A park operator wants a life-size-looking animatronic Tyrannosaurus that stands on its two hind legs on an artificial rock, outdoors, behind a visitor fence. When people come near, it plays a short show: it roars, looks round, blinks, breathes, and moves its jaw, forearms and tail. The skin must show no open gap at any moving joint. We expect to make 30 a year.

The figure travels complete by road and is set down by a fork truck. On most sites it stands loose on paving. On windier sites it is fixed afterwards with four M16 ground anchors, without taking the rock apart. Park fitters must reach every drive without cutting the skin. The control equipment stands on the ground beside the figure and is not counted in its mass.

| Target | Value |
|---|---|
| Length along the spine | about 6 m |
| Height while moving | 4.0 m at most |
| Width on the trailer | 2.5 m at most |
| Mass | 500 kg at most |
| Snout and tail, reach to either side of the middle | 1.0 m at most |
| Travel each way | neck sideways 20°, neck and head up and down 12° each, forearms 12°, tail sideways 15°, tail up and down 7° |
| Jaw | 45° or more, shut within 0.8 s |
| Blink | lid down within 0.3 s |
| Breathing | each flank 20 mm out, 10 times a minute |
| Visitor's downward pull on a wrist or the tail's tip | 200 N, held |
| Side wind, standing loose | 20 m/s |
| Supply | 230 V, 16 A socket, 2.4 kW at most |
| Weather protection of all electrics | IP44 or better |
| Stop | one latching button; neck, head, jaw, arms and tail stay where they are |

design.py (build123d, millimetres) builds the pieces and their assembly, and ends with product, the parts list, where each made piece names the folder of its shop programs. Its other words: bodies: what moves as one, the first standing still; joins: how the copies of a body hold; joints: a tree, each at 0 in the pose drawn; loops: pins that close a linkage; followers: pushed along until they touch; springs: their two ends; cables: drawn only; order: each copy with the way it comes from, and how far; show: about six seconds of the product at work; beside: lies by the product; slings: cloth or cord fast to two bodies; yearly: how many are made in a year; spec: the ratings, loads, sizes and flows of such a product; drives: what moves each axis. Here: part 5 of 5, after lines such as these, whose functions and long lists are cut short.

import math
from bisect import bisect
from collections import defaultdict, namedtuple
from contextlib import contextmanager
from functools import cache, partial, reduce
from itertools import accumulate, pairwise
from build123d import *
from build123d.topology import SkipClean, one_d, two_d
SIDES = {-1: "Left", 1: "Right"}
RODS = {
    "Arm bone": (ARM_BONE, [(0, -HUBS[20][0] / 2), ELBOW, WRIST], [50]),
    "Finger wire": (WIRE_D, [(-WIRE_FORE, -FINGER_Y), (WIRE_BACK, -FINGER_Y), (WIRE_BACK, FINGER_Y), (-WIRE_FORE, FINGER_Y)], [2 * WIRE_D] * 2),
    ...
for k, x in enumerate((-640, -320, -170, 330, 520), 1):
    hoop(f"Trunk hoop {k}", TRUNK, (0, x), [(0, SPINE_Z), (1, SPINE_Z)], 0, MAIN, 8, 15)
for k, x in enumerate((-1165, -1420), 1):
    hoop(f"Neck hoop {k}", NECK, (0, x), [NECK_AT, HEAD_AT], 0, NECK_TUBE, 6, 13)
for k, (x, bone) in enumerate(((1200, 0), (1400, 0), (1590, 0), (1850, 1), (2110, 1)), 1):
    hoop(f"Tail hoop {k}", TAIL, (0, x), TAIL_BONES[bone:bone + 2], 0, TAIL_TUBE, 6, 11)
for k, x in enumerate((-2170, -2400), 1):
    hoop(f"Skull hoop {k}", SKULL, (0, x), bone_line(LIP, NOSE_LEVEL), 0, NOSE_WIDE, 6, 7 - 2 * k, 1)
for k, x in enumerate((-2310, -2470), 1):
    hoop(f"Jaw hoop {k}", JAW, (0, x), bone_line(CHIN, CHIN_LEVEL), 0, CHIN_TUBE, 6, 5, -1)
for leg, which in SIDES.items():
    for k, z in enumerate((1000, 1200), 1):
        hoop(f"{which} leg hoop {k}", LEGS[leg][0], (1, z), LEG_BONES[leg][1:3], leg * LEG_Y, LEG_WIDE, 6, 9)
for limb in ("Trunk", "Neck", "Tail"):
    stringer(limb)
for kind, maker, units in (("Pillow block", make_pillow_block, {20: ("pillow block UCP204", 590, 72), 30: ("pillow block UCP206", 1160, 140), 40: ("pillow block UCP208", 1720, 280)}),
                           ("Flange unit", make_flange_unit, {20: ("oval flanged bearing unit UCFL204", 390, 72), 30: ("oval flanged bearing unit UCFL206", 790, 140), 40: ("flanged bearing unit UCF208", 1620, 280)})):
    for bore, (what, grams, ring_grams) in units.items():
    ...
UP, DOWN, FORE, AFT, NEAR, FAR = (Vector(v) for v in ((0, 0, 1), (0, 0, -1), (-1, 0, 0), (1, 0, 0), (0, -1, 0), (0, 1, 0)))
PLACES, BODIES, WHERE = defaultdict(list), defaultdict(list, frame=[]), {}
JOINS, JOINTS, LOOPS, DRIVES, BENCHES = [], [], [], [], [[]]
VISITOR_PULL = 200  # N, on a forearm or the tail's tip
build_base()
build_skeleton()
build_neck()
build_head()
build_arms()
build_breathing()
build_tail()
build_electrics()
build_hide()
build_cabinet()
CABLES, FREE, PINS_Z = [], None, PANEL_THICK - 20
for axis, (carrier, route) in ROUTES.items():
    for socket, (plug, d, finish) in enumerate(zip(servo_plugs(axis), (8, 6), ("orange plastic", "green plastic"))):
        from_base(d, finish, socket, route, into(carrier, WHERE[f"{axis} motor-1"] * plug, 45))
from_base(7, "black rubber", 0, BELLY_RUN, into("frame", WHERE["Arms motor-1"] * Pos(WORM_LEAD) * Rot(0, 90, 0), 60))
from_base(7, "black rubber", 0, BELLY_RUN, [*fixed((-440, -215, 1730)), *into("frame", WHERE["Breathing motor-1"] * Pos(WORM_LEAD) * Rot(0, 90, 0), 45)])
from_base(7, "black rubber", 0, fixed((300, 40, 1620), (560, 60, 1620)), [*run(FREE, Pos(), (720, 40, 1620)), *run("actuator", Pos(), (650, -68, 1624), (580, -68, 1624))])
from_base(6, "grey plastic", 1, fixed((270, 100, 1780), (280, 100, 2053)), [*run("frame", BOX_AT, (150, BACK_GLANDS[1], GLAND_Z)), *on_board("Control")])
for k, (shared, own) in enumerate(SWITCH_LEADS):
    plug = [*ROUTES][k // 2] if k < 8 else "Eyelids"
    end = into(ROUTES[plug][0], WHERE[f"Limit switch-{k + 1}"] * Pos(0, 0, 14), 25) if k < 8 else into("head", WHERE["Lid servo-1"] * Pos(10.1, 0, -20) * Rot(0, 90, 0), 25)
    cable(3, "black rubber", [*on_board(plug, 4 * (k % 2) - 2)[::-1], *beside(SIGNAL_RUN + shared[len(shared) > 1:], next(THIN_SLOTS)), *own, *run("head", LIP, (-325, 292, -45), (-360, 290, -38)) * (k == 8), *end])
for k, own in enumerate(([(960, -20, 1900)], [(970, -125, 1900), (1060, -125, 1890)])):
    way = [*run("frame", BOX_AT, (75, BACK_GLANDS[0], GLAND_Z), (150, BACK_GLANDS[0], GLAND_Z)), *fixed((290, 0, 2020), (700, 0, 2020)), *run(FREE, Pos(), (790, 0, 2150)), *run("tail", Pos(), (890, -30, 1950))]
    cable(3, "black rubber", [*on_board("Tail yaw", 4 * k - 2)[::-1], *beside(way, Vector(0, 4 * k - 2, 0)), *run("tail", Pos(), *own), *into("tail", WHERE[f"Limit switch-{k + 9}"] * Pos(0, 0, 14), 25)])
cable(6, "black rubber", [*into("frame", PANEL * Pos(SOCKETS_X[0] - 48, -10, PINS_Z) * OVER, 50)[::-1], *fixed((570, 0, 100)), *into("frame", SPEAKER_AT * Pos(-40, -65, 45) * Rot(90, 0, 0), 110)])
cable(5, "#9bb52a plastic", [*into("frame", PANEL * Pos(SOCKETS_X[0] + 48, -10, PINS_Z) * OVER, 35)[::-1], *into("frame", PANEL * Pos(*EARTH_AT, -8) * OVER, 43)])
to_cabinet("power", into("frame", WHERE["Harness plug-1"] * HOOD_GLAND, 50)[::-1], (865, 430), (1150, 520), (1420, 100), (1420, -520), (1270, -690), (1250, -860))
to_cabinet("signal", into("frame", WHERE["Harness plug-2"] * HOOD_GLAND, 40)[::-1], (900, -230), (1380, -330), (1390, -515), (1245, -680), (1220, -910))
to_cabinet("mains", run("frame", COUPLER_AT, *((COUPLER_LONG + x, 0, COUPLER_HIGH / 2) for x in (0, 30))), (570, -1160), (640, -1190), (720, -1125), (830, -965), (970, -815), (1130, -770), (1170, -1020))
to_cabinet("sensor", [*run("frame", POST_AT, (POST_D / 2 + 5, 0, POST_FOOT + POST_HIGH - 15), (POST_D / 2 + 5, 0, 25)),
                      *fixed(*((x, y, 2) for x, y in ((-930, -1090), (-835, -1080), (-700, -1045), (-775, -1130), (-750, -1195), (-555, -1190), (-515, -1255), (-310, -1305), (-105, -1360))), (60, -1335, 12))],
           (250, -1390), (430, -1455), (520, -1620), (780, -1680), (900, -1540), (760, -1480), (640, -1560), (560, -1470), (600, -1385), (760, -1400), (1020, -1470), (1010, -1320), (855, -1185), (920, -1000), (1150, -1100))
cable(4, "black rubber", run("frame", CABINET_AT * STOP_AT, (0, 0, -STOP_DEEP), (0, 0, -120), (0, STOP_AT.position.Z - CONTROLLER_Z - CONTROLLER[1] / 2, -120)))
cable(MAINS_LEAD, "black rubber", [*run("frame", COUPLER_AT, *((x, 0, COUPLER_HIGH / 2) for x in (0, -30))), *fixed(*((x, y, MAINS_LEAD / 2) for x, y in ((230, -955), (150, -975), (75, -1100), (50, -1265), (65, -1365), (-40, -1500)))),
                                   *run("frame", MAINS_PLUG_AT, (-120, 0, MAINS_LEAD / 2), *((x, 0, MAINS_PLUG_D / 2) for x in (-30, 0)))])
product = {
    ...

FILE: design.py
    "slings": [*([f"Cheek web-{k}", "head", "jaw"] for k in (1, 2)),
               *([f"{which} {joint} skin-1", *bodies] for which in SIDES.values() for joint, *bodies in (("nape", "neck", "head"), ("neck", "neck", "frame"), ("tail", "tail", "frame"), ("shoulder", "frame", "arms")))],
    # The figure's harness ends at the base's two sockets, from which a power and a signal cable run to the floor cabinet.
    # It holds the 30 mA breaker, the supplies, a driver for each motor, the show player and the amplifier, and bonds the cabinet to the mains earth.
    # The latching stop button in the cabinet's back drops its contactor: the 48 V rail, the worm motors' drivers and the brakes. Its hold-to-run key switch
    # bridges the limit switches to jog an axis back, and lifts the jaw's brake with the drives off.
    # Rails: 48 V 42 A (cabinet supply): five servo drivers and the actuator's H-bridge. 24 V 15 A (cabinet supply): two worm motor H-bridges,
    #   five brakes, the visitor sensor, and through fuse F1 the junction board. 5 V 3 A (step-down converter on the board): the lid servo.
    # Neck yaw, neck pitch, head pitch, jaw, tail yaw: own servo driver; phases, earth and brake output in an orange cable from the power socket,
    #   the encoder in a green cable from the signal socket.
    # Arms, breathing, tail actuator: own H-bridge; motor and encoder in one black cable each from the power socket.
    # Ten limit switches: 3 mm leads to the junction board, then the grey control cable to the inputs of the stop relay.
    # Lid servo: 3 mm lead to the board; its pulse comes from the controller in the control cable.
    # Speaker: amplifier, through the power socket. Visitor sensor: floor lead to the cabinet's start input. The earth wire bonds the frame.
    "cables": CABLES,  # they end at their sockets; the keyed plugs and the glands' inserts aren't drawn
    "order": BENCHES[0],
    "beside": ["Post foot-1", "Post tube-1", "Visitor sensor-1", "Sensor hood-1", "Mains coupler-1", "Mains plug-1",
               "Cabinet-1", *(f"Cabinet foot-{k}" for k in (1, 2, 3, 4)), "Cabinet hinge-1", "Cabinet hinge-2", "Cabinet door-1", "Cabinet handle-1", "Stop button-1", "Controller-1"],
    "show": [
        {"move": {"jaw": -38, "head pitch": 13, "neck pitch": 10, "neck yaw": 18, "tail yaw": -16, "tail pitch": -5, "arms": 12, "breathing crank": 54}, "seconds": 1.5},
        {"move": {"eyelids": 60}, "seconds": 0.2},
        {"move": {"eyelids": 0}, "seconds": 0.2},
        {"move": {"jaw": -20, "head pitch": 4, "neck pitch": 3, "neck yaw": -15, "tail yaw": 16, "tail pitch": 2, "arms": -12, "breathing crank": 135}, "seconds": 2.5},
        {"move": {"jaw": 10, "head pitch": -8, "neck pitch": -10, "neck yaw": 4, "tail yaw": -3, "tail pitch": 7, "arms": 10, "breathing crank": 180}, "seconds": 1.5},
        {"move": {"jaw": 0, "head pitch": 0, "neck pitch": 0, "neck yaw": 0, "tail yaw": 0, "tail pitch": 0, "arms": 0}, "seconds": 1.1},
    ],
    "spec": {"grams": 420000, "volts": 48, "watts": 2400,
             "loads": [{"on": copy, "newtons": VISITOR_PULL, "way": list(DOWN), "at": list((WHERE[copy] * Pos(RODS[copy[:-2]][1][-1])).position)} for copy in ("Arm bone-1", "Tail tip rod-1")]},
}
